**Kick-off: wheeled cargo robot kit**

Schools and parents who own our construction sets want a first robot that does a visible job. We will make a small wheeled cargo robot that children of eight and up build from a kit of perforated plates and rivets, program, take apart and build into something else. We make components on our own lines and with our own tooling, so pieces that repeat within the kit and across sets suit us well. Plan on 20,000 kits a year, at a middle price: cost matters, but a kit that wears out in one term costs us the school.

**What it must do**
- Carry 100 g in a box of up to 60 x 75 mm, which must not slide off at the sides or the back.
- Reach 0.3 m/s on a level floor, turn on the spot, and take a 3 degree ramp with its load.
- Follow a dark line on pale paper, hear a clap, and answer with sound and light.
- Drive through a 90 minute double lesson and recharge overnight from a 5 V USB supply with a Micro-B cable.

**Limits**
- At most 140 mm long, 140 mm wide and 100 mm high, and 220 g without load.
- It must join the sets already sold: 4 mm holes on a 6 mm square grid, in members 3 mm thick.
- Children make and undo every joint of their build without screws or glue. A small hand tool for opening joints is acceptable. Units that we close at the factory may be joined in any way.
- Children will hold the wheels while they are driven and will turn them by hand. Neither may damage the drive.
- Use is indoors, dry, on tables and smooth floors.
- The toy safety standards EN 71 and EN 62115 apply.

Processes, suppliers and layout are open.

# The design

**What ramp and load ask of the wheels**

I size the drive at the limits: a 220 g robot with 100 g on it weighs 3.14 N. A 3 degree ramp takes 0.16 N, rolling at 3 % takes 0.09 N, and a start to 0.37 m/s over 0.4 s takes 0.30 N. That is 0.55 N. On two 65 mm tyres it makes 0.55 x 32.5 / 2 = 9 mN m per wheel. I rate each drive at 12 mN m running.

**Two wheels and two sliding legs**

Four driven wheels would stand firmly, but they scrub when the robot turns on the spot. With 66 mm between the axles and rubber at 0.7 friction, the scrub moment is 0.7 x 3.14 x 33 = 73 N mm. Over a 115 mm track that costs about 20 mN m per side, well above the rating of one drive per side. Two wheels with a swivelling castor avoid this, but add a moving piece that fits nothing else in the kit.

I use two wheels and two plain strips of 1 x 6 holes as legs, 42 mm ahead of the axle, sliding on their round ends. The empty robot's centre of mass is estimated at 4.6 mm ahead of the axle, so the legs carry only 1.77 N x 4.6 / 42 = 0.19 N and drag very little. The robot stands 2.8 degrees nose down.

**Catching a robot that rears**

That balance is thin. The empty robot holds its legs down with 8 mN m. A 100 g load in the middle of the deck takes back about 7, and a start takes more. Moving the battery forward would help, but the controller needs the front, where its sensors see the line.

So the robot may rock, and a heel behind the axle catches it. The heel is part of a skid under the floor, 56 mm behind the axle and 4 mm above the ground. It touches after asin(4/56) = 4 degrees. At the foot of a 3 degree ramp it drops by only 2.9 mm, so the tyres keep their grip.

**One grid, one rivet**

The frame is built of 3 mm ABS plates and angles on the 6 mm grid: eight plate sizes and three brackets make 36 pieces. Two 5 x 12 plates, a strip and two long edge plates form the deck. Side rails 90 mm apart and a rear rail hold the box, with 69 mm from the deck plates' front edge to the rear rail.

A one-piece snap stud is the simplest joint. Its barb must slope on both faces to come out again, so it would let go at about the force that put it in. I split the rivet into a nylon sleeve and a pin. With the pin raised, the legs close and the 4.4 mm barbs pass the 4 mm hole. With the pin home, they can't close. A tool grips under the pin's head to lift it. Three lengths cover all 80 joints. The barbs sit in recesses 4.9 mm across, which leaves a 1.1 mm rim between neighbours.

**185:1 in a case three holes wide**

A bought 10 x 8 x 12 mm motor turns at 20,000 rpm on 3.7 V and stalls at 0.4 mN m. The wheel needs about 100 rpm. Three equal stages of 5.7:1 would put a 46-tooth wheel of module 0.4 at the output, 19 mm across in an 18 mm case. Four stages fit: 9:51 and twice 9:31 at module 0.3, then 8:22 at module 0.4. Both middle meshes and the last have 6.0 mm centres, so all gears after the motor's pinion share two axes.

This gives 108 rpm, or 0.37 m/s unloaded. Stall torque is 0.4 x 185 x 0.6 = 44 mN m, against 12 running. The compound gears are nylon, and the slower last gear is acetal. The case is polycarbonate.

**Letting go when a wheel is held**

The last gear carries a drum with eight notches. A spring presses two pawls into them, and they ride out either way at about 39 mN m, or 1.2 N at the tread. A rigid drive would pass whatever a child's hand gives into teeth of module 0.3. Grease and friction spread the slip torque over an estimated 33 to 48 mN m, and the top of that range lies above the motor's stall. The processor therefore also cuts a motor that draws over 0.18 A for a second.

**Keeping the robot's weight off the gears**

Main pin, ratchet and output disc form one shaft. It runs in the frame's web and in a 3.6 mm long bearing in the outer cover. The wheel's rivets are 17 mm apart, too far for the 18 mm disc, so a 3 x 3 plate joins the two. The deck rests on brackets riveted to ears of the motor covers, which puts the load close to the wheels.

**Cell, sensors and leads**

With both motors stalled the robot draws about 0.64 A. Three 800 mAh AAA cells would last 1.25 hours at that current. A 1,300 mAh pouch cell lasts 2.0 hours and weighs 24 g. It is welded into its own polycarbonate case with its charger and protection, where a child can't reach it.

The controller stands upright at the front. Two infrared emitters and three receivers look down through its floor. It also holds a microphone, a buzzer, a lamp and the start button. Three two-wire leads plug in at its top, loop over it and drop behind. None crosses a moving joint.

**Tooling for 20,000 kits**

At this volume, with 1.6 million rivets a year, nearly everything is injection moulded. Plates need only a two-plate mould with core pins. Brackets need two slides and 0.6 degrees of draft. Port openings lean 3 degrees, so the controller's shells need no slides. Tyres are pressed from natural rubber, with a 56.8 mm bore stretched over a 58.2 mm seat. Motors, cells, steel pins, screws and connectors are bought.

**Order of building, and service**

The factory closes the motors and controller with screws and welds the battery. The child rivets skid and brackets to the floor plate, then adds sides, motors, controller, battery, deck and wheels, and plugs in the leads. Four rivets free the deck from the motors' brackets and open the way to the battery. The battery's two front rivets go in from below. A worn cell means a new battery unit.

**Check against the brief**

- Size: met, about 125 wide, 120 long and 85 mm high, within 140, 140 and 100.
- Mass: met by estimate, about 180 g of 220.
- Load: 100 g is carried, and a 60 x 75 mm box fits. With the load in the middle the robot may run on its heel after a start; with the load further back it stays there. This stays open: the axle must move back, or the deck forward, until the legs stay down with the load at the rear rail.
- Speed: met by calculation at 3.7 V, about 0.35 m/s loaded against 0.3. The 0.32 at the 3.3 V cut-off is too close to call. Gear drag is to be tested, and the ratio lowered if it takes more.
- Turning on the spot: met, by opposite wheel speeds. The empty robot's legs, 47 mm from the turning centre, resist with at most 0.19 x 47 = 9 N mm, and the drives give 2 x 12 x 57.5 / 32.5 = 42. There are no encoders, so a straight run without a line will drift.
- Ramp: met by calculation at 3 degrees, 9 mN m per wheel plus the heel's drag, against about 27 at the 0.18 A cut and the clutch's 33. Above 4 degrees the heel can lift the tyres at its foot.
- Held or forced wheels: the clutch is to be tested over its torque range.
- Double lesson: met by calculation, 2.0 hours at the worst current, and still 1.6 if the 3.3 V cut-off leaves a fifth of the charge unused. The 0.18 A cut keeps the lasting draw under 0.5 A, which makes that over 2, against 1.5 asked.
- Charging: met by calculation, 1,300 mAh at 0.3 A takes 4.3 hours, and the taper at the end still fits into a night.
- Grid: met, 4 mm holes 6 mm apart in 3 mm plates.
- Joints without screws or glue: met for making them. The push, estimated at under 8 N, is to be tested with children. Undoing them needs the small tool that lifts the pins, which is still to be designed.
- Line, clap, sound and light: to be tested.
- EN 71 and EN 62115: to be tested.
- Cost: not costed.
- Wear: not shown. Motor brushes, clutch and rivets need a life test over a term's use.
- Programming: by the controller's own Micro-B inlet. The software isn't designed yet.

The legs are the weakest structure. A 2 N sideways knock at the foot, 21 mm below the first free hole, gives 42 N mm on a section of 1.85 mm³. That is 23 MPa, over half of ABS's yield. They are ordinary strips and easy to replace, but about 4 N would reach yield, even without the hole's notch effect. Each leg must be doubled with a second strip before release.

design.py (build123d, millimetres) builds the pieces and their assembly, and ends with product, the parts list, where each made piece names the folder of its shop programs. Part 1 of 2:

FILE: design.py
"""Two-wheeled cargo robot, built from a kit of perforated plates and two-piece rivets.

Places are given in the chassis frame: x to the robot's left, y rearward, z up from the tyres' underside.
"""

import math
from collections import namedtuple
from functools import cache

from build123d import *


# The kit's grid
PITCH = 6
PLATE = 3
HOLE = 4
RECESS, RECESS_DEPTH = 4.9, 0.7  # the recess is a little small, so that its rim fills
CORNER = 3
BRACKET_CHAMFER = 1
DRAFT = 0.6
SLOPE = math.tan(math.radians(DRAFT))
SHUT_OFF, NOTCH_RUN = 3, 20  # the sides of a notch lean by this angle, since the mould's halves shut along them
SHUT_SLOPE = math.tan(math.radians(SHUT_OFF))
EYE_D = 7

# Rivets: the pin slides stiffly in the sleeve's collar, so it stays raised while the sleeve goes in with under 8 N. Pushed home, its bead clicks
# under the lips of the two legs and keeps them spread. Lifted, it lets them close, and the bead draws the sleeve out of the holes.
RIVET_HEAD, SHANK, BARB = 4.8, 3.9, 4.4
BARB_RAMP, BARB_CREST = 35, 0.3  # both faces of a barb slope at this angle to the axis
SLIT, SLIT_LENGTH = 1.2, 4.4
WAIST, WAIST_R, LIP_TOP = 2.4, 0.5, 1.4  # above their lips the legs are thinned
SLEEVE_BORE, BORE_OVAL, COLLAR_LAND, PIN_PLAY, PIN_GRIP = 2, 0.3, 0.5, 0.04, 0.03
BEAD, BEAD_NOSE, BEAD_LAND, BEAD_SEAT = 2.16, 0.3, 0.25, 0.72
PIN_NECK, PIN_NECK_H, PIN_HEAD_H, DIMPLE, DIMPLE_DEPTH = 3.2, 0.4, 0.9, 1.6, 0.6

# Wheel and tyre
WHEEL_D, WHEEL_W, STUD_D, STUD_H = 60, 6, 6, 3
BIG_HOLE, WHEEL_RECESS, MARK_D, MARK_DEPTH, MARK_R, MARKS = 8, 0.4, 4.5, 0.2, 24.5, 8
TYRE_D, TYRE_W = 65, 4.2
TYRE_SEAT, TYRE_BORE, TYRE_FOOT = 58.2, 56.8, 3.8  # the tyre is stretched on to its seat
WHEEL_ANGLE = {1: -34, -1: -48}

# Chassis
AXLE_Y, AXLE_Z = 57, TYRE_D / 2
DECK_Z, DECK_FRONT, DECK_REAR, DECK_X = 68, 30, 102, 48
FLOOR_Z, FLOOR_Y, BODY_X = 23, 57, 15
SIDE_Y, SIDE_Z = 63, 44
MOTOR_X = BODY_X + 2 * PLATE
CONTROLLER_Y, CONTROLLER_Z = 15, 47
FACE_Z, EYE_X, EYE_Z, CHEEK_X = 53, 12, 59, 18
LEG_Z, LEG_HOLES = 20, 6
RAIL_Z, REAR_RAIL_Z = 77, 74
SKID_W, SKID_H, SKID_SOLE, SKID_WALL, SKID_HOLE_Y, SKID_LAND = 12, 12, 48, 1.5, 18, 1
TAIL_T, TAIL_KNEE, HEEL_Y, HEEL_R, SKID_R = 2.4, 42, 56, 3, 2.5
SKID_INNER_R, SKID_CORE_D, SKID_CORE_DEPTH = SKID_WALL / 2, 2, 8
HEEL_GAP = 4  # the heel meets the floor after 4 degrees of rearing, so the tyres keep the floor at the foot of a ramp

# Leads: 28 AWG to the motors, no thicker than a PicoBlade terminal takes, and 26 AWG from the battery
MOTOR_WIRE, BATTERY_WIRE, MOTOR_BEND, BATTERY_BEND = 1, 1.2, 3.3, 4.4

# Gear motor, about its output axis: Z outward from the inner face, Y up
CASE_W, CASE_BOTTOM, CASE_TOP, CASE_L, CASE_WALL, CASE_R = 18, -9.5, 20.4, 24, 1.3, 2.5
EAR_Y, SOCKET_Y = 23.5, 5.5
LID_Z, COVER_Z = 4.2, 20.5
WEB_Z, WEB_T, FIRST_ROOM_WALL, CRADLE_H = 5.8, 1.2, 1, 2.2
CASE_RIB_Y, CASE_RIB_W, CASE_RIB_H = 1, 1.2, 0.7
LIP_T, LIP_H, LIP_PLAY, LIP_LEAD, FIT = 1.2, 0.8, 0.02, 10, 0.05
CASE_SCREW, CASE_SCREW_L, CASE_PILOT, CASE_CLEAR, CASE_SPOT, SPOT_Z, TUBE_D = 1.6, 22, 1.3, 1.7, 3.1, 22.6, 4.1
WIRE_X, WIRE_Y, WIRE_NOTCH_X = -6.5, 13.4, -5.6  # the lead is laid into a snug notch in the lid's edge
PLUG_WAY_X, PLUG_WAY_Y, PLUG_WAY_H = -3.1, 13.9, 3.5  # a window in the web passes the lead's plug
SOCKET_BAR, EAR_WINDOW_Y, EAR_WINDOW_R = 7, 17.6, 1
CRADLE_Y, CRADLE_L, PIN_BOSS, PIN_END_PLAY = 10, 9.5, 3.2, 0.2
CAN_D, CAN_H, CAN_L, CAN_PILOT, CAN_BOSS, CAN_BOSS_L, SHAFT_D = 10, 8, 12, 4, 3, 0.6, 1  # size M10
TAG_X, TAG_T, TAG_W, TAG_L, BUSH_PLAY = 3.6, 0.3, 1.2, 1.6, 0.04
CAN_Z = WEB_Z + WEB_T
REAR_SEAT_D = 5

# Gear train, greased: 9:51, twice 9:31, and 8:22 at a coarser module, 185:1 in all
# With all play and 0.03 of tool error taken up, the centres open by 0.12, at the last mesh by 0.15, and each contact ratio is still about 1.1
# At the clutch's torque the last pinion's roots bear 22 MPa and its wheel's 29, and a third of that at the rated torque
Mesh = namedtuple("Mesh", "module pinion wheel")
FIRST_MESH, MIDDLE_MESH, LAST_MESH = Mesh(0.3, 9, 51), Mesh(0.3, 9, 31), Mesh(0.4, 8, 22)
PRESSURE_ANGLE, BACKLASH = 20, 0.06
SHIFT, PINION_ADDENDUM, WHEEL_ADDENDUM, TIP_CLEARANCE, ROOT_ROUND = 0.35, 1.3, 0.75, 0.25, 0.5  # in modules
FIRST_SWELL, THIRD_SWELL = 0.04, 0.03  # the nylon wheels beside the frame's walls and the motor's can are moulded this far in, and grow to size in room air
LAY_Y = LAST_MESH.module * (LAST_MESH.pinion + LAST_MESH.wheel) / 2
CAN_Y = LAY_Y + FIRST_MESH.module * (FIRST_MESH.pinion + FIRST_MESH.wheel) / 2
PIN_D, GEAR_BORE, PIN_HOLE, PIN_PRESS, PIN_BEARING = 1, 1.05, 1.02, 0.97, 1.04  # both pins lie captive between blind holes
LAY_PIN_Z, LAY_PIN_L, MAIN_PIN_Z, MAIN_PIN_L = 2, 16, 6.7, 10
Gear = namedtuple("Gear", "z wheel pinion")  # where it starts, and the widths of its two toothings
FIRST, SECOND, THIRD = Gear(4.4, 1.2, 3.6), Gear(8, 1.2, 2.3), Gear(9.4, 2, 3.8)
COLLAR_D, COLLAR_H, THRUST_HUB, STEM_D, STEM_H = 2.1, 0.6, 0.1, 3.5, 2
GATE_R, GATE_WELL, GATE_WELL_DEPTH, GATE_GROOVE = 2.6, 1.4, 0.3, 0.4  # each gear's gate is sunk in a well, clear of its thrust face
PINION_W, PINION_WAY, PINION_BORE, KNURL_D, KNURLS = 1.9, 4.2, 0.99, 1.08, 10

# Slip clutch: two greased pawls climb out of the drum's notches against 7 N of spring, either way, at about 39 mN m
# (33 to 48 at a friction of 0.1 to 0.2). A tail under the spring gives each pawl a guide 2.7 long
CLUTCH_Z, CLUTCH_W, CLUTCH_FLOOR, CUP_Z, DRUM_TOP = 11.6, 3.9, 0.9, 16.3, 19.7
DRUM_D, DRUM_BORE, DRUM_EDGE, DRUM_MOUTH = 9.4, 6.8, 0.2, 0.35
NOTCHES, NOTCH_DEPTH, NOSE_FLAT, NOSE_FLANK, NOSE_R = 8, 0.45, 0.6, 40, 0.4
PAWL_W, PAWL_H, PAWL_PLAY, PAWL_TAIL_X, PAWL_TAIL_T, PAWL_LEAD = 1.9, 2.5, 0.12, 0.5, 0.65, 0.8
SPRING_D, SPRING_WIRE, SPRING_COILS, SPRING_FREE, SPRING_FITTED = 1.8, 0.32, 5.5, 4.5, 4
RATCHET_Z, RATCHET_D, FLANGE_Z, FLANGE_T, FLANGE_D = 16.35, 6.6, 19.8, 0.9, 8.6
PAWL_Z = FLANGE_Z - (PAWL_H + PAWL_PLAY) / 2
SPRING_Z = PAWL_Z + PAWL_TAIL_T / 2
STUB_D, STUB_FLATS, PILOT_DEPTH = 4, 3.2, 4.1

# Output: main pin, ratchet and disc are one shaft, which runs in the frame's web and in the cover; the clutch gear rides on pin and spindle
GATE_ROOM = 0.6  # the ratchet's shoulder takes the thrust, and its spindle's end, which carries the gate, stands this far off the clutch gear's floor
SPINDLE_Z, SPINDLE_D, SPINDLE_PLAY = CLUTCH_Z + CLUTCH_FLOOR + GATE_ROOM, 4.6, 0.14
NEST_Z, NEST_D, DRUM_PLAY = 15.9, 12.2, 0.3
JOURNAL_D, JOURNAL_PLAY, BEARING_Z, BEARING_D, THRUST_H = 6.4, 0.15, 20.8, 8.8, 0.4
DISC_D, DISC_Z, DISC_WEB, DISC_SCREW_L = 18, 24.5, 1.5, 5
LEAD_IN = 0.3

# Controller, about its middle: Z outward from the seam, Y up
BOX, BOX_HALF, BOX_FACE, BOX_WALL, BOX_TOP, BOX_EAR_X, BOX_R, BOX_BLEND = 42.2, 9, 2.1, 1.3, 15.9, 8.9, 2, 0.3
BOX_EDGE, BOX_RECESS = 3 * PITCH, 0.4  # a shallow recess, so that its rim fills
PAD_TOP = -8.5  # below this the side walls are a plate thick, for the legs' rivets
BOARD_Z, BOARD_T, BOARD_PLAY, BOARD_R = 3, 1.2, 0.2, 0.6  # in front of the seam
POST_X, POST_Y, POST_D, FRONT_POST_D, POST_TAPER, SPIGOT_D, SPIGOT_H = 11, -5, 6, 5, 0.2, 3.6, 2.2
BOX_SCREW, BOX_SCREW_L, BOX_PILOT, BOX_CLEAR, BOX_SPOT, BOX_SPOT_Z = 2, 8, 1.6, 2.2, 4.1, 2
BUTTON_Y, BUTTON_D, BUTTON_RING, BUTTON_FLANGE, BUTTON_TRAVEL = -12, 4.6, 7, 6.4, 0.25
BUTTON_PLAY, BUTTON_PROUD, BUTTON_DISH, BUTTON_EDGE, BUTTON_DIMPLE = 0.1, 0.8, 0.6, 0.5, 1
BUTTON_GAP = 0.2  # so that no stack of tolerances holds the switch down
SWITCH_L, SWITCH_W, SWITCH_H, PLUNGER_D, PLUNGER_H, PLUNGER_SEAT = 4.2, 3.2, 2, 2.2, 0.5, 1
Header = namedtuple("Header", "pitch width height back front mouth plug wire")  # body behind and before the pins; where its mouth is; how far the plug stands out
BATTERY_HEADER = Header(2, 5.9, 4.8, 1.35, 6.25, 18.2, 1.4, BATTERY_WIRE)  # JST PH
MOTOR_HEADER = Header(1.25, 4.25, 3.5, 1, 4.5, 17.6, 1.6, MOTOR_WIRE)  # Molex PicoBlade
HEADER_WALL, PLUG_GRIP, SOCKET_FLOOR = 0.5, 0.04, 1.5
BATTERY_PORT_X, MOTOR_PORT_X, LINK_PORT_X = 3.6, {1: 15.2, -1: 9.8}, -6.5
SIDE_PORT_Y, USB_Y = 6.8, -3
LINK_PORT_W, SIDE_PORT_W, PORT_PLAY = 6.75, 8, 0.25
USB_W, USB_H = 7.9, 2.9  # USB Micro-B
WINDOWS = 5
BAFFLE_T, BAFFLE_L, BAFFLE_GAP = 1.3, 2.8, 0.4  # ribs between the infrared emitters and receivers

# Battery unit, about the middle of its underside
PACK_Y, PACK_W, PACK_L, PACK_WALL, PACK_R, PACK_FLOOR = 54.5, 19, 47, 1.2, 1.8, 1.6
PACK_EAR_Y, PACK_TAB_Y = 39, 81
CELL_T, CELL_H, CELL_L, CELL_Y, CELL_R = 10, 30, 40, 0.8, 2
CELL_HEADROOM = 0.9  # once welded
PAD_T, PAD_H, PAD_L = 1.5, 24, 34  # tapes the cell to the board; the cell may swell to 10.7 freely, and to 11.4 into the foam
END_PAD_W, END_PAD_H, END_PAD_T, TAB_PAD_T = 7, 26, 1.5, 3
REBATE, FLASH_TRAP, DIRECTOR_W, DIRECTOR_H, DIRECTOR_TIP = 0.6, 0.2, 0.6, 0.3, 0.1  # the joint for the ultrasonic weld
LEAD_X, LEAD_SLOT, LEAD_Z = 2.3, 1.05, (8.8, 5.2)  # the slot's width at its top; lower down it grips the upper wire
CHARGER_X, CHARGER_T, CHARGER_L = 4.1, 1, 43.4
CELL_X = CHARGER_X - PAD_T - CELL_T / 2
PACK_USB_Z, TAB_Z, TAB_W = 10.5, (18, 26), 3
TAB_Y, TAB_T, TAB_L, LEAD_Y = -19.6, 2.2, 2.5, -20.2
RIB_T, RIB_H, HOOD_RIB_H, RIB_L, RIB_Y, RIB_LEAD = 1.3, 1.5, 2.6, 5, 12, 3
HOOD_Z = PLATE - REBATE + DIRECTOR_H  # the hood is drawn standing on its energy director, and sinks by that height as it is welded
PACK_H = PLATE + CELL_H + CELL_HEADROOM + DIRECTOR_H + PACK_WALL

UP = (Align.CENTER, Align.CENTER, Align.MIN)
DOWN = (Align.CENTER, Align.CENTER, Align.MAX)
SIDES = (1, -1)


def level(z):
    return Plane.XY.offset(z)


def notch(foot, outward, wide, high, back=SLOPE):
    """A gap in a wall, open at its foot and that wide at its top, which runs outward from the foot and well clear of the piece; back is the slope of its inner end."""
    with BuildPart() as gap:
        with BuildSketch(Plane(foot, x_dir=Vector(0, 0, 1).cross(Vector(outward)), z_dir=outward)):
            Trapezoid(wide + 2 * high * SHUT_SLOPE, high, 90 - SHUT_OFF, align=(Align.CENTER, Align.MIN))
        extrude(amount=NOTCH_RUN)
        split(bisect_by=Plane(foot, z_dir=(*outward, -back)))
    return gap.part


# Plates and brackets


@cache
def rivet_hole():
    """The room of one rivet hole in a plate that lies from z = 0 to PLATE."""
    with BuildPart() as hole:
        Cylinder(HOLE / 2, PLATE, align=UP)
        with Locations((0, 0, 0), (0, 0, PLATE - RECESS_DEPTH)):
            Cylinder(RECESS / 2, RECESS_DEPTH, align=UP)
    return hole.part


@cache
def rivet_mouth(depth=RECESS_DEPTH):
    """The same hole with a recess on its upper face only."""
    with BuildPart() as hole:
        Cylinder(HOLE / 2, PLATE, align=UP)
        with Locations((0, 0, PLATE)):
            Cylinder(RECESS / 2, depth, align=DOWN)
    return hole.part


def plate(rows, columns):
    with BuildPart() as part:
        with BuildSketch():
            if rows == 1:
                SlotOverall(columns * PITCH, PITCH)
            else:
                RectangleRounded(columns * PITCH, rows * PITCH, CORNER)
        extrude(amount=PLATE)
        with GridLocations(PITCH, PITCH, columns, rows):
            add(rivet_hole(), mode=Mode.SUBTRACT)
    return part.part


def make_plate_5x12():
    return plate(5, 12)


def make_plate_5x9():
    return plate(5, 9)


def make_plate_3x9():
    return plate(3, 9)


def make_plate_3x3():
    return plate(3, 3)


def make_plate_2x15():
    return plate(2, 15)


def make_plate_2x8():
    return plate(2, 8)


def make_plate_2x4():
    return plate(2, 4)


def make_plate_1x6():
    return plate(1, LEG_HOLES)


def across(count):
    return [(k - (count - 1) / 2) * PITCH for k in range(count)]


def bracket(wide, long, high):
    """An angle with its heel on the Y axis: a leg of long holes along X, and a drafted one of high holes along Z."""
    half, length, top, lean = wide * PITCH / 2, long * PITCH, PLATE + high * PITCH, high * PITCH * SLOPE
    with BuildPart() as part:
        with BuildSketch(Plane.XZ):
            Polygon((BRACKET_CHAMFER, 0), (length, 0), (length, PLATE), (PLATE, PLATE), (PLATE - lean, top), (lean, top), (0, PLATE), (0, BRACKET_CHAMFER), align=None)
        extrude(amount=half, both=True)
        with BuildSketch(Plane.YZ) as end:
            Polygon((-half, 0), (half, 0), (half, PLATE), (half - lean, top), (lean - half, top), (-half, PLATE), align=None)
            fillet(end.vertices().group_by(Axis.Y)[-1], CORNER - lean)
        extrude(amount=length, mode=Mode.INTERSECT)
        fillet(part.edges().filter_by(Axis.Z).group_by(Axis.X)[-1], CORNER)
        with Locations(*[((k + 0.5) * PITCH, y) for k in range(1, long) for y in across(wide)]):
            add(rivet_hole(), mode=Mode.SUBTRACT)
        with Locations(*[Plane((PITCH / 2, y, PLATE), z_dir=(0, 0, -1)) for y in across(wide)]):
            add(rivet_mouth(), mode=Mode.SUBTRACT)
        with Locations(*[Plane((0, y, (k + 1) * PITCH), z_dir=(1, 0, 0)) for k in range(high) for y in across(wide)]):
            add(rivet_hole(), mode=Mode.SUBTRACT)
    return part.part


BRACKET_2X4, BRACKET_2X3, BRACKET_3X2 = (2, 4, 2), (2, 3, 2), (3, 2, 1)


def make_bracket_2x4():
    return bracket(*BRACKET_2X4)


def make_bracket_2x3():
    return bracket(*BRACKET_2X3)


def make_bracket_3x2():
    return bracket(*BRACKET_3X2)


def make_eye_spacer():
    with BuildPart() as part:
        Cylinder(EYE_D / 2, PLATE, align=UP)
        fillet(part.edges().filter_by(GeomType.CIRCLE), LEAD_IN)
        add(rivet_hole(), mode=Mode.SUBTRACT)
    return part.part


# It stands on its tyres and the round ends of its legs, a little nose down; on a hard start, or loaded at the rear, it leans on the skid's heel.
LEG_AHEAD, LEG_BELOW = AXLE_Y - CONTROLLER_Y, AXLE_Z - LEG_Z + (LEG_HOLES - 1) * PITCH / 2
LEAN = math.degrees(math.asin((AXLE_Z - PITCH / 2) / math.hypot(LEG_AHEAD, LEG_BELOW)) - math.atan2(LEG_BELOW, LEG_AHEAD))
HEEL_BELOW = (AXLE_Z - HEEL_GAP - HEEL_R + (FLOOR_Y + HEEL_Y - AXLE_Y) * math.sin(math.radians(LEAN))) / math.cos(math.radians(LEAN))
HEEL_H = HEEL_BELOW - AXLE_Z + FLOOR_Z


def keel(inset=0):
    """The skid's outside, or less its wall the hollow: a ramp in front and a level sole."""
    nose_y, end_y = SKID_SOLE / 2 + SKID_H - SKID_LAND, -SKID_SOLE / 2
    with BuildPart() as part:
        with BuildSketch(Plane.YZ) as side:
            Polygon((nose_y, -SKID_H), (nose_y, SKID_LAND), (SKID_SOLE / 2, SKID_H), (end_y + SKID_H * SLOPE, SKID_H), (end_y, 0), (end_y, -SKID_H), align=None)
            fillet([v for v in side.vertices() if v.Y > SKID_LAND], SKID_R)
            if inset:
                offset(amount=-inset, kind=Kind.INTERSECTION)
        extrude(amount=SKID_W / 2, both=True)
        with BuildSketch(Plane.XZ):
            Trapezoid(SKID_W - 2 * inset, SKID_H + SKID_LAND, 90 - DRAFT, align=(Align.CENTER, Align.MIN))
        extrude(amount=nose_y, both=True, mode=Mode.INTERSECT)
    return part.part


def tail():
    """A fin behind the keel, which drops to a round heel."""
    root_y, sole, deep = SKID_WALL - FIT - SKID_SOLE / 2, SKID_H - SKID_R, HEEL_H + HEEL_R
    with BuildPart() as part:
        with BuildSketch(Plane.YZ):
            Polygon((root_y, 0), (root_y, sole), (-TAIL_KNEE, sole), (HEEL_R * math.sqrt(0.5) - HEEL_Y, HEEL_H + HEEL_R * math.sqrt(0.5)),
                    (-HEEL_Y - HEEL_R, HEEL_H), (-HEEL_Y - HEEL_R - HEEL_H * SLOPE, 0), align=None)
            with Locations((-HEEL_Y, HEEL_H)):
                Circle(HEEL_R)
        extrude(amount=TAIL_T, both=True)
        with BuildSketch(Plane.XZ):
            Trapezoid(TAIL_T, deep + SKID_LAND, 90 - DRAFT, align=(Align.CENTER, Align.MIN))
        extrude(amount=2 * HEEL_Y, both=True, mode=Mode.INTERSECT)
    return part.part


def make_skid():
    """A hollow keel with its rim on z = 0."""
    with BuildPart() as room:
        add(keel(SKID_WALL))
        with BuildSketch(Plane.YZ):  # a bulkhead round each rivet well; the rear one is one with the end wall
            with Locations((SKID_HOLE_Y, SKID_H), (-SKID_HOLE_Y, SKID_H), (-SKID_SOLE / 2, SKID_H)):
                Trapezoid(RECESS + 2 * SKID_WALL, SKID_H, 90 - DRAFT, rotation=180, align=(Align.CENTER, Align.MIN))
        extrude(amount=SKID_W / 2, both=True, mode=Mode.SUBTRACT)
        fillet([edge for edge in room.edges() if edge.center().Z > FIT], SKID_INNER_R)
    with BuildPart() as part:
        add(skid_skin())
        add(room.part, mode=Mode.SUBTRACT)
        with Locations((0, SKID_HOLE_Y), (0, -SKID_HOLE_Y)):
            add(rivet_hole(), mode=Mode.SUBTRACT)
        inset = SKID_WALL + SKID_CORE_D / 2
        with Locations(*[(s * (SKID_W / 2 - inset), inset - SKID_SOLE / 2) for s in SIDES]):  # the two rear corners are cored out
            Cone(SKID_CORE_D / 2, SKID_CORE_D / 2 - SKID_CORE_DEPTH * SLOPE, SKID_CORE_DEPTH, align=UP, mode=Mode.SUBTRACT)
    return part.part


def skid_skin():
    with BuildPart() as skin:
        add([keel(), tail()])
        well = SKID_H - PLATE + RECESS_DEPTH
        with Locations((0, SKID_HOLE_Y, SKID_H), (0, -SKID_HOLE_Y, SKID_H)):
            Cone(RECESS / 2, RECESS / 2 + well * SLOPE, well, align=DOWN, mode=Mode.SUBTRACT)
    return skin.part


# Rivets, with the underside of the sleeve's head on z = 0

SHORT_GRIP = 2 * PLATE - 2 * RECESS_DEPTH
LONG_GRIP = SHORT_GRIP + PLATE
WHEEL_GRIP = WHEEL_W - WHEEL_RECESS + STUD_H + PLATE - RECESS_DEPTH


def sleeve_bore(grip):
    """From the head: a drafted way for the bead, and a narrow land that grips the stem, and under which the bead catches as the pin is lifted."""
    land = -grip - RECESS_DEPTH + SLIT_LENGTH + COLLAR_LAND
    wide, length = (BEAD + PIN_PLAY) / 2, RECESS_DEPTH - land
    with BuildPart() as bore:
        with Locations((0, 0, land)):
            Cone(wide, wide + length * SLOPE, length, align=UP)
            Cylinder((SLEEVE_BORE - PIN_GRIP) / 2, COLLAR_LAND + WAIST_R, align=DOWN)
    return bore.part


def bead_seat(grip):
    """From the tip: the seat of the pin's bead, and above it the lips that click over the bead and bear on the stem."""
    with BuildPart() as seat:
        for wide, high in ((BEAD + PIN_PLAY, BEAD_SEAT), (SLEEVE_BORE, LIP_TOP + WAIST_R)):
            with BuildSketch(level(-grip - RECESS_DEPTH)):
                SlotOverall(wide + BORE_OVAL, wide, rotation=90)
            extrude(amount=high)
    return seat.part


def sleeve(grip):
    tip, crest = -grip - RECESS_DEPTH, -grip - BARB_CREST
    with BuildPart() as part:
        Cylinder(RIVET_HEAD / 2, RECESS_DEPTH, align=UP)
        Cylinder(SHANK / 2, -crest, align=DOWN)
        with BuildSketch(level(crest)) as barbs:
            SlotOverall(BARB, SHANK)
        extrude(amount=crest - tip, taper=BARB_RAMP)
        extrude(barbs.sketch, amount=tip - crest, taper=BARB_RAMP)
        with BuildSketch(Plane.XZ):
            with Locations((0, tip)):
                Rectangle(SLIT, SLIT_LENGTH, align=(Align.CENTER, Align.MIN))
            with Locations((0, tip + LIP_TOP)):
                RectangleRounded(WAIST, SLIT_LENGTH - LIP_TOP, WAIST_R, align=(Align.CENTER, Align.MIN))
        extrude(amount=SHANK, both=True, mode=Mode.SUBTRACT)
        add([sleeve_bore(grip), bead_seat(grip)], mode=Mode.SUBTRACT)
    return part.part


def pin(grip):
    tip, stem, ramp = -grip - RECESS_DEPTH, SLEEVE_BORE / 2, math.tan(math.radians(BARB_RAMP))
    shoulder, bead_top = tip + SLIT_LENGTH + COLLAR_LAND + 2 * FIT, tip + BEAD_NOSE + BEAD_LAND
    with BuildPart() as part:
        with BuildSketch(Plane.XZ):
            Polygon((0, tip), (BEAD / 2 - BEAD_NOSE * ramp, tip), (BEAD / 2, tip + BEAD_NOSE), (BEAD / 2, bead_top), (stem, bead_top + (BEAD / 2 - stem) / ramp),
                    (stem, shoulder), (BEAD / 2, shoulder), (BEAD / 2 + (RECESS_DEPTH - shoulder) * SLOPE, RECESS_DEPTH), (0, RECESS_DEPTH), align=None)
        revolve(axis=Axis.Z)
        with Locations((0, 0, RECESS_DEPTH)):  # the rivet tool's fork goes round the neck
            Cylinder(PIN_NECK / 2, PIN_NECK_H, align=UP)
        with Locations((0, 0, RECESS_DEPTH + PIN_NECK_H)):
            Cylinder(RIVET_HEAD / 2, PIN_HEAD_H, align=UP)
        fillet(part.faces().sort_by(Axis.Z)[-1].edges(), LEAD_IN)
        add(pin_dimple(), mode=Mode.SUBTRACT)
    return part.part


def pin_dimple():
    with BuildPart() as dimple:
        with Locations((0, 0, RECESS_DEPTH + PIN_NECK_H + PIN_HEAD_H)):
            Cone(DIMPLE / 3, DIMPLE / 2, DIMPLE_DEPTH, align=DOWN)
    return dimple.part


def make_short_sleeve():
    return sleeve(SHORT_GRIP)


def make_short_pin():
    return pin(SHORT_GRIP)


def make_long_sleeve():
    return sleeve(LONG_GRIP)


def make_long_pin():
    return pin(LONG_GRIP)


def make_wheel_sleeve():
    return sleeve(WHEEL_GRIP)


def make_wheel_pin():
    return pin(WHEEL_GRIP)


# Wheel, with the ends of its studs on z = 0

BIG_HOLES = [(2 * PITCH * i, 2 * PITCH * j) for i in range(-2, 3) for j in range(-2, 3) if abs(i) + abs(j) <= 2]
SMALL_HOLES = [(PITCH * i, PITCH * j) for i in (-3, -1, 1, 3) for j in (-3, -1, 1, 3)]
STUDS = [(x, y) for x, y in SMALL_HOLES if abs(x) + abs(y) <= 4 * PITCH]


def tyre_section(bore):
    """A half-round tread on a tapered foot."""
    shoulder = (TYRE_D - TYRE_W) / 2
    with BuildSketch() as section:
        with BuildLine():
            Polyline((shoulder, TYRE_W / 2), (bore / 2, TYRE_FOOT / 2), (bore / 2, -TYRE_FOOT / 2), (shoulder, -TYRE_W / 2))
            ThreePointArc((shoulder, -TYRE_W / 2), (TYRE_D / 2, 0), (shoulder, TYRE_W / 2))
        make_face()
    return section.sketch


def make_wheel():
    with BuildPart() as part:
        with Locations((0, 0, STUD_H)):
            Cylinder(WHEEL_D / 2, WHEEL_W, align=UP)
        with BuildSketch(Plane.XZ):
            with Locations((0, STUD_H + WHEEL_W / 2)):
                add(tyre_section(TYRE_SEAT))
        revolve(axis=Axis.Z, mode=Mode.SUBTRACT)
        with Locations(*STUDS):
            Cone(STUD_D / 2 - STUD_H * SLOPE, STUD_D / 2, STUD_H, align=UP)
        with Locations(*[(x, y, STUD_H) for x, y in BIG_HOLES]):
            Cone(BIG_HOLE / 2 + WHEEL_W * SLOPE, BIG_HOLE / 2, WHEEL_W, align=UP, mode=Mode.SUBTRACT)
        with Locations(*SMALL_HOLES):
            Cone(HOLE / 2 + (STUD_H + WHEEL_W) * SLOPE, HOLE / 2, STUD_H + WHEEL_W, align=UP, mode=Mode.SUBTRACT)
        with Locations(*[(x, y, STUD_H + WHEEL_W) for x, y in SMALL_HOLES]):
            Cylinder(RECESS / 2, WHEEL_RECESS, align=DOWN, mode=Mode.SUBTRACT)
        with Locations((0, 0, STUD_H + WHEEL_W)), PolarLocations(MARK_R, MARKS, 180 / MARKS):  # shallow round marks
            Cylinder(MARK_D / 2, MARK_DEPTH, align=DOWN, mode=Mode.SUBTRACT)
    return part.part


def make_tyre():
    with BuildPart() as part:
        with BuildSketch(Plane.XZ):
            add(tyre_section(TYRE_BORE))
        revolve(axis=Axis.Z)
    return part.part


# Gear motor

SCREW_X = CASE_W / 2 - CASE_R
CASE_SCREWS = [(s * SCREW_X, y) for y in (CASE_TOP - CASE_R, CASE_BOTTOM + CASE_R) for s in SIDES]
EAR_HOLES = [(x, EAR_Y) for x in across(3)]
SOCKETS = [(s * PITCH, SOCKET_Y) for s in SIDES]


def case_outline(inset=0, top=CASE_TOP):
    with BuildSketch() as outline:
        with Locations((0, (top + CASE_BOTTOM) / 2)):
            RectangleRounded(CASE_W - 2 * inset, top - CASE_BOTTOM - 2 * inset, CASE_R - inset)
    return outline.sketch


def case_room(wall):
    """The inside of the case, less the four screw tubes in its corners."""
    with BuildSketch() as room:
        add(case_outline(wall))
        for x, y in CASE_SCREWS:
            with Locations((x + math.copysign(1, x), y + math.copysign(1, y))):
                RectangleRounded(TUBE_D + 2, TUBE_D + 2, TUBE_D / 2, mode=Mode.SUBTRACT)
    return room.sketch


def can_outline(play=0):
    with BuildSketch() as outline:
        Circle(CAN_D / 2 + play)
        Rectangle(2 * CAN_D, CAN_H + 2 * play, mode=Mode.INTERSECT)
    return outline.sketch


def lips(wall):
    """Two lips that centre a lid between the frame's walls and tubes."""
    with BuildSketch() as sketch:
        with Locations((0, CASE_TOP - wall - LIP_PLAY - LIP_T / 2), (0, CASE_BOTTOM + wall + LIP_PLAY + LIP_T / 2)):
            Rectangle(2 * (SCREW_X - TUBE_D / 2 - LIP_PLAY), LIP_T)
    return sketch.sketch


def barb_ways():
    """Behind each socket of the lid, room for a rivet's two barbs."""
    with BuildPart() as ways:
        with BuildSketch(level(PLATE - RECESS_DEPTH)):
            with Locations(*SOCKETS):
                SlotOverall(RECESS, HOLE, rotation=90)
        extrude(amount=LID_Z - PLATE + RECESS_DEPTH)
    return ways.part


def screw_ways():
    """The bores of the frame's four tubes, widest at the lid."""
    length = COVER_Z - LID_Z
    with BuildPart() as ways:
        with Locations(*[(x, y, LID_Z) for x, y in CASE_SCREWS]):
            Cone(CASE_CLEAR / 2 + length * SLOPE, CASE_CLEAR / 2, length, align=UP)
    return ways.part


def make_motor_lid():
    """The inner end: a plate that stands on an ear, a bar of rivet sockets and two screw bosses."""
    ear_top, ear_foot = EAR_Y + PITCH / 2, CASE_TOP - 2 * CASE_R
    with BuildPart() as part:
        with BuildSketch():
            with Locations((0, (ear_top + ear_foot) / 2)):
                RectangleRounded(CASE_W, ear_top - ear_foot, CASE_R)
            with Locations((0, EAR_WINDOW_Y)):
                RectangleRounded(SOCKET_BAR, CASE_R, EAR_WINDOW_R, mode=Mode.SUBTRACT)
            with Locations((0, SOCKET_Y)):
                RectangleRounded(CASE_W, SOCKET_BAR, CASE_R)
            with Locations(*CASE_SCREWS[2:]):
                Circle(CASE_R)
        extrude(amount=PLATE)
        with BuildSketch(level(PLATE)) as cap:
            add(case_outline())
            with Locations((WIRE_NOTCH_X, WIRE_Y)):
                RectangleRounded(CASE_W / 2, 2 * MOTOR_WIRE + FIT, MOTOR_WIRE / 2, align=(Align.MAX, Align.CENTER), mode=Mode.SUBTRACT)
            chamfer([v for v in cap.vertices().group_by(Axis.X)[0] if abs(v.Y - WIRE_Y) < 2 * MOTOR_WIRE], LEAD_IN)
        extrude(amount=LID_Z - PLATE)
        with BuildSketch(level(LID_Z)):
            add(lips(FIRST_ROOM_WALL))
        extrude(amount=LIP_H, taper=LIP_LEAD)
        with Locations(*EAR_HOLES):
            add(rivet_hole(), mode=Mode.SUBTRACT)
        with Locations(*[Plane((x, y, PLATE), z_dir=(0, 0, -1)) for x, y in SOCKETS]):
            add(rivet_mouth(), mode=Mode.SUBTRACT)
        add(barb_ways(), mode=Mode.SUBTRACT)
        with Locations(*CASE_SCREWS):
            Cylinder(CASE_PILOT / 2, LID_Z, align=UP, mode=Mode.SUBTRACT)
        with Locations((0, LAY_Y, LAY_PIN_Z)):
            Cylinder(PIN_HOLE / 2, LID_Z, align=UP, mode=Mode.SUBTRACT)
        with Locations((0, CAN_Y, LID_Z)):  # room for the pinion's gate
            Cylinder(PIN_BOSS / 2, MARK_DEPTH, align=DOWN, mode=Mode.SUBTRACT)
        with BuildSketch(level(LID_Z)):  # and a ring groove for the first gear's
            with Locations((0, LAY_Y)):
                Circle(GATE_R + GATE_WELL / 2)
                Circle(GATE_R - GATE_WELL / 2, mode=Mode.SUBTRACT)
        extrude(amount=-GATE_GROOVE, mode=Mode.SUBTRACT)
    return part.part


def make_motor_frame():
    """The middle of the case: a web parts the first stage from the rest, and carries the motor's pilot and cradle and the main pin's bearing."""
    deep, boss_top = COVER_Z - CAN_Z, SECOND.z - THRUST_HUB - 2 * FIT
    with BuildPart() as room:
        with BuildSketch(level(CAN_Z)):
            add(case_room(CASE_WALL))
        extrude(amount=deep, taper=-DRAFT)
        with BuildSketch(level(CAN_Z)):  # a rib along each wide wall
            with Locations(*[(s * (CASE_W / 2 - CASE_WALL), CASE_RIB_Y) for s in SIDES]):
                Rectangle(2 * CASE_RIB_H, CASE_RIB_W)
        extrude(amount=deep, taper=DRAFT, mode=Mode.SUBTRACT)
    with BuildPart() as part:
        with BuildSketch(level(LID_Z)):
            add(case_outline())
        extrude(amount=CAN_Z - LID_Z)
        with BuildSketch(level(CAN_Z)):
            add(case_outline())
        extrude(amount=deep, taper=DRAFT)
        add(room.part, mode=Mode.SUBTRACT)
        with BuildSketch(level(LID_Z)):
            add(case_room(FIRST_ROOM_WALL))
        extrude(amount=WEB_Z - LID_Z, mode=Mode.SUBTRACT)
        with BuildSketch(level(CAN_Z)):
            with Locations((0, CRADLE_Y)):
                Rectangle(CASE_W - CASE_WALL, CRADLE_L, align=(Align.CENTER, Align.MIN))
            with Locations((0, CAN_Y)):
                add(can_outline(FIT), mode=Mode.SUBTRACT)
            with Locations((PLUG_WAY_X, PLUG_WAY_Y)):
                Rectangle(CASE_W, PLUG_WAY_H, align=(Align.MAX, Align.CENTER), mode=Mode.SUBTRACT)
        extrude(amount=CRADLE_H)
        with Locations((0, 0, CAN_Z)):
            Cylinder(PIN_BOSS / 2, boss_top - CAN_Z, align=UP)
        with Locations((0, 0, MAIN_PIN_Z - PIN_END_PLAY)):
            Cylinder(PIN_BEARING / 2, PLATE, align=UP, mode=Mode.SUBTRACT)
        with BuildSketch(level(WEB_Z)):
            with Locations((0, LAY_Y)):
                Circle(PINION_WAY / 2)
            with Locations((0, CAN_Y)):
                Circle((CAN_PILOT + LIP_PLAY) / 2)
            with Locations((PLUG_WAY_X, PLUG_WAY_Y)):
                Rectangle(CASE_W / 2 - CASE_WALL + PLUG_WAY_X, PLUG_WAY_H, align=(Align.MAX, Align.CENTER))
        extrude(amount=WEB_T, mode=Mode.SUBTRACT)
        add(screw_ways(), mode=Mode.SUBTRACT)
    return part.part


def motor_cover_skin():
    with BuildPart() as skin:
        with BuildSketch(level(COVER_Z)):
            add(case_outline())
        extrude(amount=CASE_L - PLATE - COVER_Z)
        with BuildSketch(level(CASE_L - PLATE)):
            add(case_outline(top=EAR_Y + PITCH / 2))
        extrude(amount=PLATE)
        with Locations((0, 0, CASE_L)):
            Cylinder(BEARING_D / 2, THRUST_H, align=UP)
            with Locations((0, CAN_Y)):
                Cylinder(REAR_SEAT_D / 2, MARK_DEPTH, align=DOWN, mode=Mode.SUBTRACT)
        with Locations(*[(x, y, CASE_L - PLATE) for x, y in EAR_HOLES]):
            add(rivet_mouth(), mode=Mode.SUBTRACT)
        with Locations(*[(x, y, SPOT_Z) for x, y in CASE_SCREWS]):
            Cylinder(CASE_SPOT / 2, CASE_L - SPOT_Z, align=UP, mode=Mode.SUBTRACT)
    return skin.part


def make_motor_cover():
    """The outer end, with the journal's bearing, a nest round the drum, a seat for the lay pin and one for the motor's tail."""
    floor, can_end = CASE_L - CASE_WALL, CAN_Z + CAN_L + PIN_END_PLAY
    drum, nest = (DRUM_D + DRUM_PLAY) / 2, BEARING_Z - NEST_Z
    bore, bearing = (JOURNAL_D + JOURNAL_PLAY) / 2, CASE_L + THRUST_H - BEARING_Z
    with BuildPart() as part:
        add(motor_cover_skin())
        with BuildSketch(level(COVER_Z)):
            add(case_room(CASE_WALL - 2 * FIT))
            with Locations(*CASE_SCREWS):
                Circle(CASE_R + 2 * FIT, mode=Mode.SUBTRACT)
        extrude(amount=floor - COVER_Z, mode=Mode.SUBTRACT)
        with BuildSketch(level(floor)):
            add(lips(CASE_WALL - (COVER_Z - CAN_Z) * SLOPE))
        extrude(amount=floor - COVER_Z + LIP_H, dir=(0, 0, -1), taper=DRAFT)
        with BuildSketch(level(floor)):
            Circle(NEST_D / 2)
            SlotCenterPoint((0, LAY_Y / 2), (0, LAY_Y), PIN_BOSS + 2 * FIT)
        extrude(amount=floor - NEST_Z, dir=(0, 0, -1), taper=DRAFT)
        with Locations((0, CAN_Y, can_end)):
            Cone(REAR_SEAT_D / 2, REAR_SEAT_D / 2 + (floor - can_end) * SLOPE, floor - can_end, align=UP)
            Cone(CAN_BOSS / 2 + FIT, CAN_BOSS / 2, floor - can_end, align=UP, mode=Mode.SUBTRACT)
        with Locations((0, 0, BEARING_Z)):
            Cone(bore + bearing * SLOPE, bore, bearing, align=UP, mode=Mode.SUBTRACT)
            Cone(drum + nest * SLOPE, drum, nest, align=DOWN, mode=Mode.SUBTRACT)
        with Locations((0, LAY_Y, NEST_Z)):
            Cylinder(PIN_HOLE / 2, LAY_PIN_Z + LAY_PIN_L + PIN_END_PLAY - NEST_Z, align=UP, mode=Mode.SUBTRACT)
            Cone(PIN_HOLE / 2 + DRUM_EDGE, PIN_HOLE / 2, DRUM_EDGE, align=UP, mode=Mode.SUBTRACT)
        with Locations(*[(x, y, COVER_Z) for x, y in CASE_SCREWS]):
            Cylinder(CASE_CLEAR / 2, SPOT_Z - COVER_Z, align=UP, mode=Mode.SUBTRACT)
        with Locations(*[(x, y, CASE_L - PLATE) for x, y in EAR_HOLES]):
            Cylinder(RECESS / 2, RECESS_DEPTH, align=UP, mode=Mode.SUBTRACT)
    return part.part


def toothing(mesh, pinion, first, swell=0):
    """The pinion or the wheel of a mesh: involute teeth with full round roots, the first pointing at that angle, shifted in by what they will swell."""
    teeth, shift, addendum, dedendum = (mesh.pinion, SHIFT, PINION_ADDENDUM, WHEEL_ADDENDUM) if pinion else (mesh.wheel, -SHIFT, WHEEL_ADDENDUM, PINION_ADDENDUM)
    alpha, pitch = math.radians(PRESSURE_ANGLE), mesh.module * teeth / 2
    base, tip, root = pitch * math.cos(alpha), pitch + mesh.module * addendum - swell, pitch - mesh.module * (dedendum + TIP_CLEARANCE) - swell
    thick = mesh.module * math.pi / 2 + 2 * (mesh.module * shift - swell) * math.tan(alpha) - BACKLASH / 2
    foot = root + mesh.module * ROOT_ROUND
    start = max(base, foot)

    def polar(k, r, turn=0):
        angle = math.radians(first) + 2 * math.pi * k / teeth + turn
        return r * math.cos(angle), r * math.sin(angle)

    def flank(k, side, r):
        roll = math.acos(min(base / r, 1))
        return polar(k, r, side * (thick / 2 / pitch + math.tan(alpha) - alpha - math.tan(roll) + roll))

    knee = start + (tip - start) / 3
    with BuildSketch() as outline:
        with BuildLine():
            for k in range(teeth):
                for side in SIDES:
                    for low, high in ((start, knee), (knee, tip)) if pinion else ((start, tip),):
                        ThreePointArc(flank(k, side, low), flank(k, side, (low + high) / 2), flank(k, side, high))
                    if foot < start:
                        Line(flank(k, side, foot), flank(k, side, start))
                Line(flank(k, -1, tip), flank(k, 1, tip))
                ThreePointArc(flank(k, 1, foot), polar(k + 0.5, root), flank(k + 1, -1, foot))
        make_face()
    return outline.sketch


def pinion_teeth(mesh, drives_to):
    """A pinion with a tooth toward its wheel."""
    return toothing(mesh, True, drives_to)


def wheel_teeth(mesh, driven_from, swell=0):
    """A wheel with a gap toward its pinion."""
    return toothing(mesh, False, driven_from + 180 / mesh.wheel, swell)


def make_motor_pinion():
    with BuildPart() as part:
        extrude(pinion_teeth(FIRST_MESH, -90), amount=PINION_W, dir=(0, 0, 1))
        Hole(PINION_BORE / 2)
    return part.part


def gate_well():
    with BuildPart() as well:
        with Locations((GATE_R, 0)):
            Cone(GATE_WELL / 2, GATE_WELL / 2 - GATE_WELL_DEPTH / 2, GATE_WELL_DEPTH, align=UP)
    return well.part


def compound_gear(gear, wheel, pinion):
    """The wheel's back is on z = 0, and a small hub under it takes the thrust."""
    with BuildPart() as part:
        extrude(wheel, amount=gear.wheel, dir=(0, 0, 1))
        extrude(pinion, amount=gear.wheel + gear.pinion, dir=(0, 0, 1))
        Cylinder(COLLAR_D / 2, THRUST_HUB, align=DOWN)
        add(gate_well(), mode=Mode.SUBTRACT)
        Hole(GEAR_BORE / 2)
    return part.part


def make_first_gear():
    """Its pinion stands on a plain stem, which passes the frame's web."""
    with BuildPart() as part:
        add(compound_gear(FIRST, wheel_teeth(FIRST_MESH, 90, FIRST_SWELL), pinion_teeth(MIDDLE_MESH, -90)))
        with Locations((0, 0, FIRST.wheel)):
            Cylinder(STEM_D / 2, STEM_H, align=UP)
        Hole(GEAR_BORE / 2)
    return part.part


def make_second_gear():
    return compound_gear(SECOND, wheel_teeth(MIDDLE_MESH, 90), pinion_teeth(MIDDLE_MESH, 90))


def make_third_gear():
    """Its collar runs against the cover, and keeps the teeth off the clutch drum."""
    with BuildPart() as part:
        add(compound_gear(THIRD, wheel_teeth(MIDDLE_MESH, -90, THIRD_SWELL), pinion_teeth(LAST_MESH, -90)))
        with Locations((0, 0, THIRD.wheel + THIRD.pinion)):
            Cylinder(COLLAR_D / 2, COLLAR_H, align=UP)
        Hole(GEAR_BORE / 2)
    return part.part


NOSE_X = DRUM_BORE / 2 + NOTCH_DEPTH - FIT


def nose(relief=0):
    """A pawl from above as it sits in a notch, pointing along X; with relief, the notch."""
    run = 1 / math.tan(math.radians(NOSE_FLANK))
    shoulder, half = NOSE_X - (PAWL_W - NOSE_FLAT) / 2 / run, NOSE_FLAT / 2 - relief * run
    with BuildSketch() as outline:
        Polygon((PAWL_TAIL_X, -PAWL_W / 2), (shoulder, -PAWL_W / 2), (NOSE_X + relief, -half), (NOSE_X + relief, half),
                (shoulder, PAWL_W / 2), (PAWL_TAIL_X, PAWL_W / 2), align=None)
        if not relief:
            fillet(outline.vertices().group_by(Axis.X)[-1], NOSE_R)
    return outline.sketch


def clutch_cup():
    """The clutch gear's hollow: the seat for the spindle, and the drum's bore with a mouth that presses the pawls in."""
    floor, cup, top, seat = CLUTCH_FLOOR, CUP_Z - CLUTCH_Z, DRUM_TOP - CLUTCH_Z, (SPINDLE_D + SPINDLE_PLAY) / 2
    rim = DRUM_BORE / 2 + (top - cup) * SLOPE
    with BuildPart() as room:
        with BuildSketch(Plane.XZ):
            Polygon((0, floor), (seat - (cup - floor) * SLOPE, floor), (seat, cup), (DRUM_BORE / 2, cup), (rim, top - DRUM_MOUTH), (rim + DRUM_MOUTH, top), (0, top), align=None)
        revolve(axis=Axis.Z)
    return room.part


def make_clutch_gear():
    drum = DRUM_TOP - CLUTCH_Z - CLUTCH_W
    with BuildPart() as part:
        extrude(wheel_teeth(LAST_MESH, 90), amount=CLUTCH_W, dir=(0, 0, 1))
        with Locations((0, 0, CLUTCH_W)):
            Cone(DRUM_D / 2, DRUM_D / 2 - drum * SLOPE, drum, align=UP)
        chamfer(part.faces().sort_by(Axis.Z)[-1].edges(), DRUM_EDGE)
        add([clutch_cup(), gate_well()], mode=Mode.SUBTRACT)
        with BuildSketch(level(DRUM_TOP - CLUTCH_Z)):
            with PolarLocations(0, NOTCHES):
                add(nose(FIT))
        extrude(amount=-PAWL_H, mode=Mode.SUBTRACT)
        Hole(GEAR_BORE / 2)
    return part.part


def make_pawl():
    """Its tail runs under the spring; the ramp under its nose lets the drum slide on."""
    low, tail_top, back = -PAWL_H / 2, PAWL_TAIL_T - PAWL_H / 2, SPRING_FITTED / 2
    with BuildPart() as part:
        extrude(nose(), amount=PAWL_H / 2, both=True)
        with BuildSketch(Plane.XZ):
            Polygon((0, low), (NOSE_X - PAWL_LEAD, low), (NOSE_X + PAWL_LEAD, low + 2 * PAWL_LEAD), (NOSE_X + PAWL_LEAD, PAWL_H), (back, PAWL_H), (back, tail_top), (0, tail_top), align=None)
        extrude(amount=PAWL_W, both=True, mode=Mode.INTERSECT)
    return part.part


def make_clutch_spring():
    with BuildPart() as part:
        Cylinder(SPRING_D / 2, SPRING_FITTED, align=UP)
        Hole(SPRING_D / 2 - SPRING_WIRE)
    return part.part


def stub_outline(play=0):
    with BuildSketch() as outline:
        Circle(STUB_D / 2 + play)
        Rectangle(2 * STUB_D, STUB_FLATS + 2 * play, mode=Mode.INTERSECT)
    return outline.sketch


def pawl_way(side, length=FLANGE_D / 2):
    """One half of the tunnel through the ratchet, which guides a pawl."""
    with BuildPart() as tunnel:
        with BuildSketch(Plane((0, 0, PAWL_Z - RATCHET_Z), x_dir=(0, 1, 0), z_dir=(side, 0, 0))):
            Rectangle(PAWL_W + PAWL_PLAY, PAWL_H + PAWL_PLAY)
        extrude(amount=length, taper=-DRAFT)
    return tunnel.part


def make_ratchet():
    """The pawls' carrier: its spindle grips the main pin, its flange keeps the output in the case, and its stub drives the output disc by two flats."""
    flange, length, spindle = FLANGE_Z - RATCHET_Z, DISC_Z - RATCHET_Z, RATCHET_Z - SPINDLE_Z
    with BuildPart() as part:
        Cone(SPINDLE_D / 2 - spindle * SLOPE, SPINDLE_D / 2, spindle, align=DOWN)
        chamfer(part.edges().sort_by(Axis.Z)[0], LEAD_IN)
        Cone(RATCHET_D / 2, RATCHET_D / 2 + flange * SLOPE, flange, align=UP)
        with Locations((0, 0, -spindle)):
            Cylinder(PIN_PRESS / 2, MAIN_PIN_Z + MAIN_PIN_L - SPINDLE_Z, align=UP, mode=Mode.SUBTRACT)
            Cone(PIN_PRESS / 2 + LEAD_IN, PIN_PRESS / 2, LEAD_IN, align=UP, mode=Mode.SUBTRACT)
        with Locations((0, 0, flange)):
            Cylinder(FLANGE_D / 2, FLANGE_T, align=UP)
        with BuildSketch(level(flange)):
            add(stub_outline())
        extrude(amount=length - flange)
        chamfer(part.faces().sort_by(Axis.Z)[-1].edges(), LEAD_IN)
        add([pawl_way(s) for s in SIDES], mode=Mode.SUBTRACT)
        with Locations((0, 0, length)):
            Cylinder(CASE_PILOT / 2, PILOT_DEPTH, align=DOWN, mode=Mode.SUBTRACT)
    return part.part

def make_output_disc():
    """The disc stands on z = 0, its journal below."""
    journal = DISC_Z - BEARING_Z
    with BuildPart() as part:
        Cylinder(JOURNAL_D / 2, journal, align=DOWN)
        chamfer(part.edges().sort_by(Axis.Z)[0], LEAD_IN)
        Cylinder(DISC_D / 2, PLATE, align=UP)
        with BuildSketch():
            add(stub_outline(FIT / 2))
        extrude(amount=-journal, mode=Mode.SUBTRACT)
        with PolarLocations(PITCH, 4):
            add(rivet_hole(), mode=Mode.SUBTRACT)
        with Locations((0, 0, PLATE)):
            CounterBoreHole(CASE_CLEAR / 2, CASE_SPOT / 2, PLATE - DISC_WEB)
    return part.part


def make_motor_can():
    """Flat micro motor of size M10, with its front face on z = 0, a pilot before it and two solder tags behind."""
    with BuildPart() as part:
        extrude(can_outline(), amount=CAN_L)
        with Locations((0, 0, CAN_L)):
            Cylinder(CAN_BOSS / 2, CAN_BOSS_L, align=UP)
            with Locations((TAG_X, 0), (-TAG_X, 0)):
                Box(TAG_T, TAG_W, TAG_L, align=UP)
        Cylinder(CAN_PILOT / 2, CAN_BOSS_L, align=DOWN)
        Cylinder((SHAFT_D + BUSH_PLAY) / 2, 2 * CAN_L, mode=Mode.SUBTRACT)
    return part.part


def make_motor_shaft():
    with BuildPart() as part:
        with Locations((0, 0, FIRST.z - CAN_Z)):
            Cylinder(SHAFT_D / 2, CAN_Z + CAN_L - FIRST.z - FIT, align=UP)
        with BuildSketch(level(FIRST.z - CAN_Z)):  # a straight knurl under the pinion
            with PolarLocations(KNURL_D / 2 - FIT, KNURLS):
                RegularPolygon(FIT, 4)
        extrude(amount=PINION_W)
    return part.part


def make_dowel(length):
    with BuildPart() as part:
        Cylinder(PIN_D / 2, length, align=UP)
        chamfer(part.edges().filter_by(GeomType.CIRCLE), PIN_D / 10)
    return part.part


def make_screw(d, length):
    """Pan-head tapping screw with a cross recess."""
    head, high = 1.88 * d, 0.83 * d
    with BuildPart() as part:
        with BuildSketch(Plane.XZ):
            Polygon((0, -length), (0.09 * d, -length), (d / 2, 0.8 * d - length), (d / 2, 0), (head / 2, 0), (head / 2, 0.58 * high), (0.35 * head, high), (0, high), align=None)
        revolve(axis=Axis.Z)
        with Locations((0, 0, high)), PolarLocations(0, 2, angular_range=180):
            Box(d, d / 4, high / 2, align=DOWN, mode=Mode.SUBTRACT)
    return part.part


# Controller

BOX_ROOM = BOX / 2 - BOX_WALL
BOX_FLOOR = BOX_HALF - BOX_FACE
POCKET_W, POCKET_H = 2 * (BOX_EDGE - FIT), BOX_HALF - PLATE  # between the ears
FACE_HOLES = [(s * BOX_EDGE, y) for s in SIDES for y in across(7)] + [(s * 2 * PITCH, y) for s in SIDES for y in (BUTTON_Y, BOX_EDGE)]
SIDE_HOLES = (-BOX_EDGE, PITCH - BOX_EDGE, BOX_EDGE)
POSTS = [(s * POST_X, POST_Y) for s in SIDES]


def along_side(side, y):
    """The inner face of a side wall, looking out."""
    return Plane((side * (BOX / 2 - PLATE), y, 0), x_dir=(0, 0, 1), z_dir=(side, 0, 0))


@cache
def shell_skin():
    """The outside that both shells share: a box with two ears, rivet holes in its face, and half bosses along the seam."""
    with BuildPart() as skin:
        with BuildSketch() as outline:
            RectangleRounded(BOX, BOX, BOX_R)
            with Locations((0, BOX_TOP + 2 * POCKET_H * SLOPE)):  # the top wall's two drafts meet level with the pocket's ceiling
                Rectangle(2 * BOX_EAR_X, BOX, align=(Align.CENTER, Align.MIN), mode=Mode.SUBTRACT)
            fillet([v for v in outline.vertices().group_by(Axis.Y)[-1] if abs(v.X) < BOX_EAR_X + 1], BOX_R)
        extrude(amount=BOX_HALF, taper=DRAFT)
        fillet(skin.faces().sort_by(Axis.Z)[-1].edges(), BOX_BLEND)
        with Locations(*[along_side(s, t * BOX_EDGE) for s in SIDES for t in SIDES]):
            Cylinder(BOX / 2 - BOX_EDGE - FIT, PLATE - FIT, align=UP)
        split(bisect_by=Plane.XY)
        with Locations(*[(x, y, BOX_HALF - PLATE) for x, y in FACE_HOLES]):
            add(rivet_mouth(BOX_RECESS), mode=Mode.SUBTRACT)
    return skin.part


@cache
def shell_hollow(hand):
    """All that is open toward the seam: the room, the pocket between the ears, and the ways out through the walls.
    hand is 1 for the front shell, and -1 for the rear one, whose X runs the other way."""
    seam_to_board = hand * (BOARD_Z - BOARD_T)
    with BuildPart() as hollow:
        with BuildSketch():
            Polygon((-BOX_EDGE, -BOX_ROOM), (BOX_EDGE, -BOX_ROOM), (BOX_EDGE, PAD_TOP), (BOX_ROOM, PAD_TOP), (BOX_ROOM, BOX_TOP - BOX_WALL),
                    (-BOX_ROOM, BOX_TOP - BOX_WALL), (-BOX_ROOM, PAD_TOP), (-BOX_EDGE, PAD_TOP), align=None)
        extrude(amount=BOX_FLOOR, taper=DRAFT)
        add(notch((0, BOX_TOP), (0, 1), POCKET_W, POCKET_H))
        with BuildSketch(level(POCKET_H)):
            with Locations(*[(x, y) for x, y in FACE_HOLES if y == BOX_EDGE]):
                Circle(RECESS / 2)
            with Locations((0, BOX_TOP)):
                Rectangle(POCKET_W - 2 * FIT, PITCH, align=(Align.CENTER, Align.MIN), mode=Mode.INTERSECT)
        extrude(amount=RECESS_DEPTH)
        side_holes = [along_side(s, y) for s in SIDES for y in SIDE_HOLES]
        with Locations(*side_holes):
            Cylinder(HOLE / 2, NOTCH_RUN, align=UP)
        with BuildSketch(*side_holes):  # one barb of a rivet catches behind each shell
            SlotOverall(RECESS, HOLE)
        extrude(amount=RECESS_DEPTH, both=True)
        with Locations(*[Plane((x, BOX_WALL - BOX_ROOM, 0), z_dir=(0, -1, 0)) for x in across(WINDOWS)]):  # two infrared emitters and three receivers look down, each through its own
            Cylinder(HOLE / 2, NOTCH_RUN, align=UP)
        for x, y, wide, high, side in PORTS:
            reach = seam_to_board + PORT_PLAY if hand > 0 else seam_to_board + high + PORT_PLAY
            add(notch((hand * x, y), (hand * side, 0) if side else (0, 1), wide + 2 * PORT_PLAY, reach))
    return hollow.part


def shell(hand):
    with BuildPart() as part:
        add(shell_skin())
        add(shell_hollow(hand), mode=Mode.SUBTRACT)
    return part.part


PORT_ROW = (BATTERY_PORT_X - BATTERY_HEADER.width / 2, MOTOR_PORT_X[1] + MOTOR_HEADER.width / 2)
PORT_X, PORT_Y = BOX_ROOM - BOX_WALL / 2, BOX_TOP - 1.5 * BOX_WALL
# Each port: where it starts inside the wall, its width and height, and its side, or 0 on top
PORTS = [(BATTERY_PORT_X, PORT_Y, BATTERY_HEADER.width, BATTERY_HEADER.height, 0),
         (sum(PORT_ROW) / 2, PORT_Y, PORT_ROW[1] - PORT_ROW[0], MOTOR_HEADER.height, 0),
         (LINK_PORT_X, PORT_Y, LINK_PORT_W, MOTOR_HEADER.height, 0),
         *[(s * PORT_X, SIDE_PORT_Y, SIDE_PORT_W, MOTOR_HEADER.height, s) for s in SIDES],
         (-PORT_X, USB_Y, USB_W, USB_H, -1)]


def make_front_shell():
    pilot = BOX_FLOOR - BOARD_Z + SPIGOT_H
    with BuildPart() as part:
        add(shell(1))
        with Locations(*[(x, y, BOARD_Z) for x, y in POSTS]):
            Cone(FRONT_POST_D / 2, (FRONT_POST_D + POST_TAPER) / 2, BOX_FLOOR - BOARD_Z, align=UP)
            Cylinder(SPIGOT_D / 2, SPIGOT_H - LEAD_IN, align=DOWN)
        with Locations(*[(x, y, BOARD_Z - SPIGOT_H) for x, y in POSTS]):
            Cone(SPIGOT_D / 2 - LEAD_IN, SPIGOT_D / 2, LEAD_IN, align=UP)
            Cone(BOX_PILOT / 2, BOX_PILOT / 2 - pilot * SLOPE, pilot, align=UP, mode=Mode.SUBTRACT)
        add(button_way(), mode=Mode.SUBTRACT)
    return part.part


def button_way():
    with BuildPart() as way:
        with Locations((0, BUTTON_Y, BOX_HALF)):
            Cylinder(BUTTON_D / 2 + BUTTON_PLAY, BOX_FACE, align=DOWN)
            Cone(BUTTON_RING / 2 - BUTTON_DISH, BUTTON_RING / 2, BUTTON_DISH, align=DOWN)
    return way.part


def screw_wells():
    deep = BOX_HALF - BOX_SPOT_Z
    with BuildPart() as wells:
        with Locations(*[(x, y, BOX_SPOT_Z) for x, y in POSTS]):
            Cone(BOX_SPOT / 2, BOX_SPOT / 2 + deep * SLOPE, deep, align=UP)
    return wells.part


def make_rear_shell():
    foot = BOARD_T - BOARD_Z
    with BuildPart() as part:
        add(shell(-1))
        with Locations(*[(x, y, foot) for x, y in POSTS]):
            Cone(POST_D / 2, POST_D / 2 + POST_TAPER, BOX_FLOOR - foot, align=UP)
            Cone(BOARD_HOLE / 2, (SPIGOT_D + BOARD_PLAY) / 2, SPIGOT_H - BOARD_T + BOARD_PLAY, align=UP, mode=Mode.SUBTRACT)
            Cone(BOX_CLEAR / 2 + FIT, BOX_CLEAR / 2, BOX_SPOT_Z - foot, align=UP, mode=Mode.SUBTRACT)
        add(screw_wells(), mode=Mode.SUBTRACT)
        with BuildSketch(level(BOX_FLOOR)):
            with Locations(*[(x, -BOX_ROOM - BAFFLE_T / 2) for x in across(WINDOWS - 1)]):
                Rectangle(BAFFLE_T, BAFFLE_L + BAFFLE_T / 2, align=(Align.CENTER, Align.MIN))
        extrude(amount=BOX_FLOOR, dir=(0, 0, -1), taper=DRAFT)
        with Locations(*[(x, 3 * FIT - BOX_ROOM) for x in across(WINDOWS - 1)]):  # past the seam they stand clear of the front shell
            Box(BAFFLE_T - 2 * BOX_FLOOR * SLOPE, BAFFLE_L - 3 * FIT - BOX_FLOOR * SLOPE, -foot - BAFFLE_GAP, align=(Align.CENTER, Align.MIN, Align.MAX))
    return part.part


def make_button():
    """Its foot faces the switch at z = 0; the flange keeps it in the shell."""
    below = BOX_FLOOR - BOARD_Z - SWITCH_H - PLUNGER_H - BUTTON_GAP
    with BuildPart() as part:
        Cylinder(BUTTON_FLANGE / 2, below, align=UP)
        with Locations((0, 0, below)):
            Cylinder(BUTTON_D / 2, BOX_FACE + BUTTON_PROUD, align=UP)
        fillet(part.faces().sort_by(Axis.Z)[-1].edges(), BUTTON_EDGE)
        with Locations((0, 0, below + BOX_FACE + BUTTON_PROUD)):
            Cone(DIMPLE / 3, DIMPLE / 2, BUTTON_DIMPLE, align=DOWN, mode=Mode.SUBTRACT)
    return part.part


BOARD_EDGE = [(s * x, y) for s, way in ((1, 1), (-1, -1)) for x, y in
              [(BOX_EDGE - BOARD_PLAY, BOARD_PLAY - BOX_ROOM), (BOX_EDGE - BOARD_PLAY, PAD_TOP + BOARD_R), (BOX_ROOM - BOARD_PLAY, PAD_TOP + BOARD_R), (BOX_ROOM - BOARD_PLAY, BOX_TOP - BOX_WALL - BOARD_PLAY)][::way]]
BOARD_HOLE = SPIGOT_D + LEAD_IN
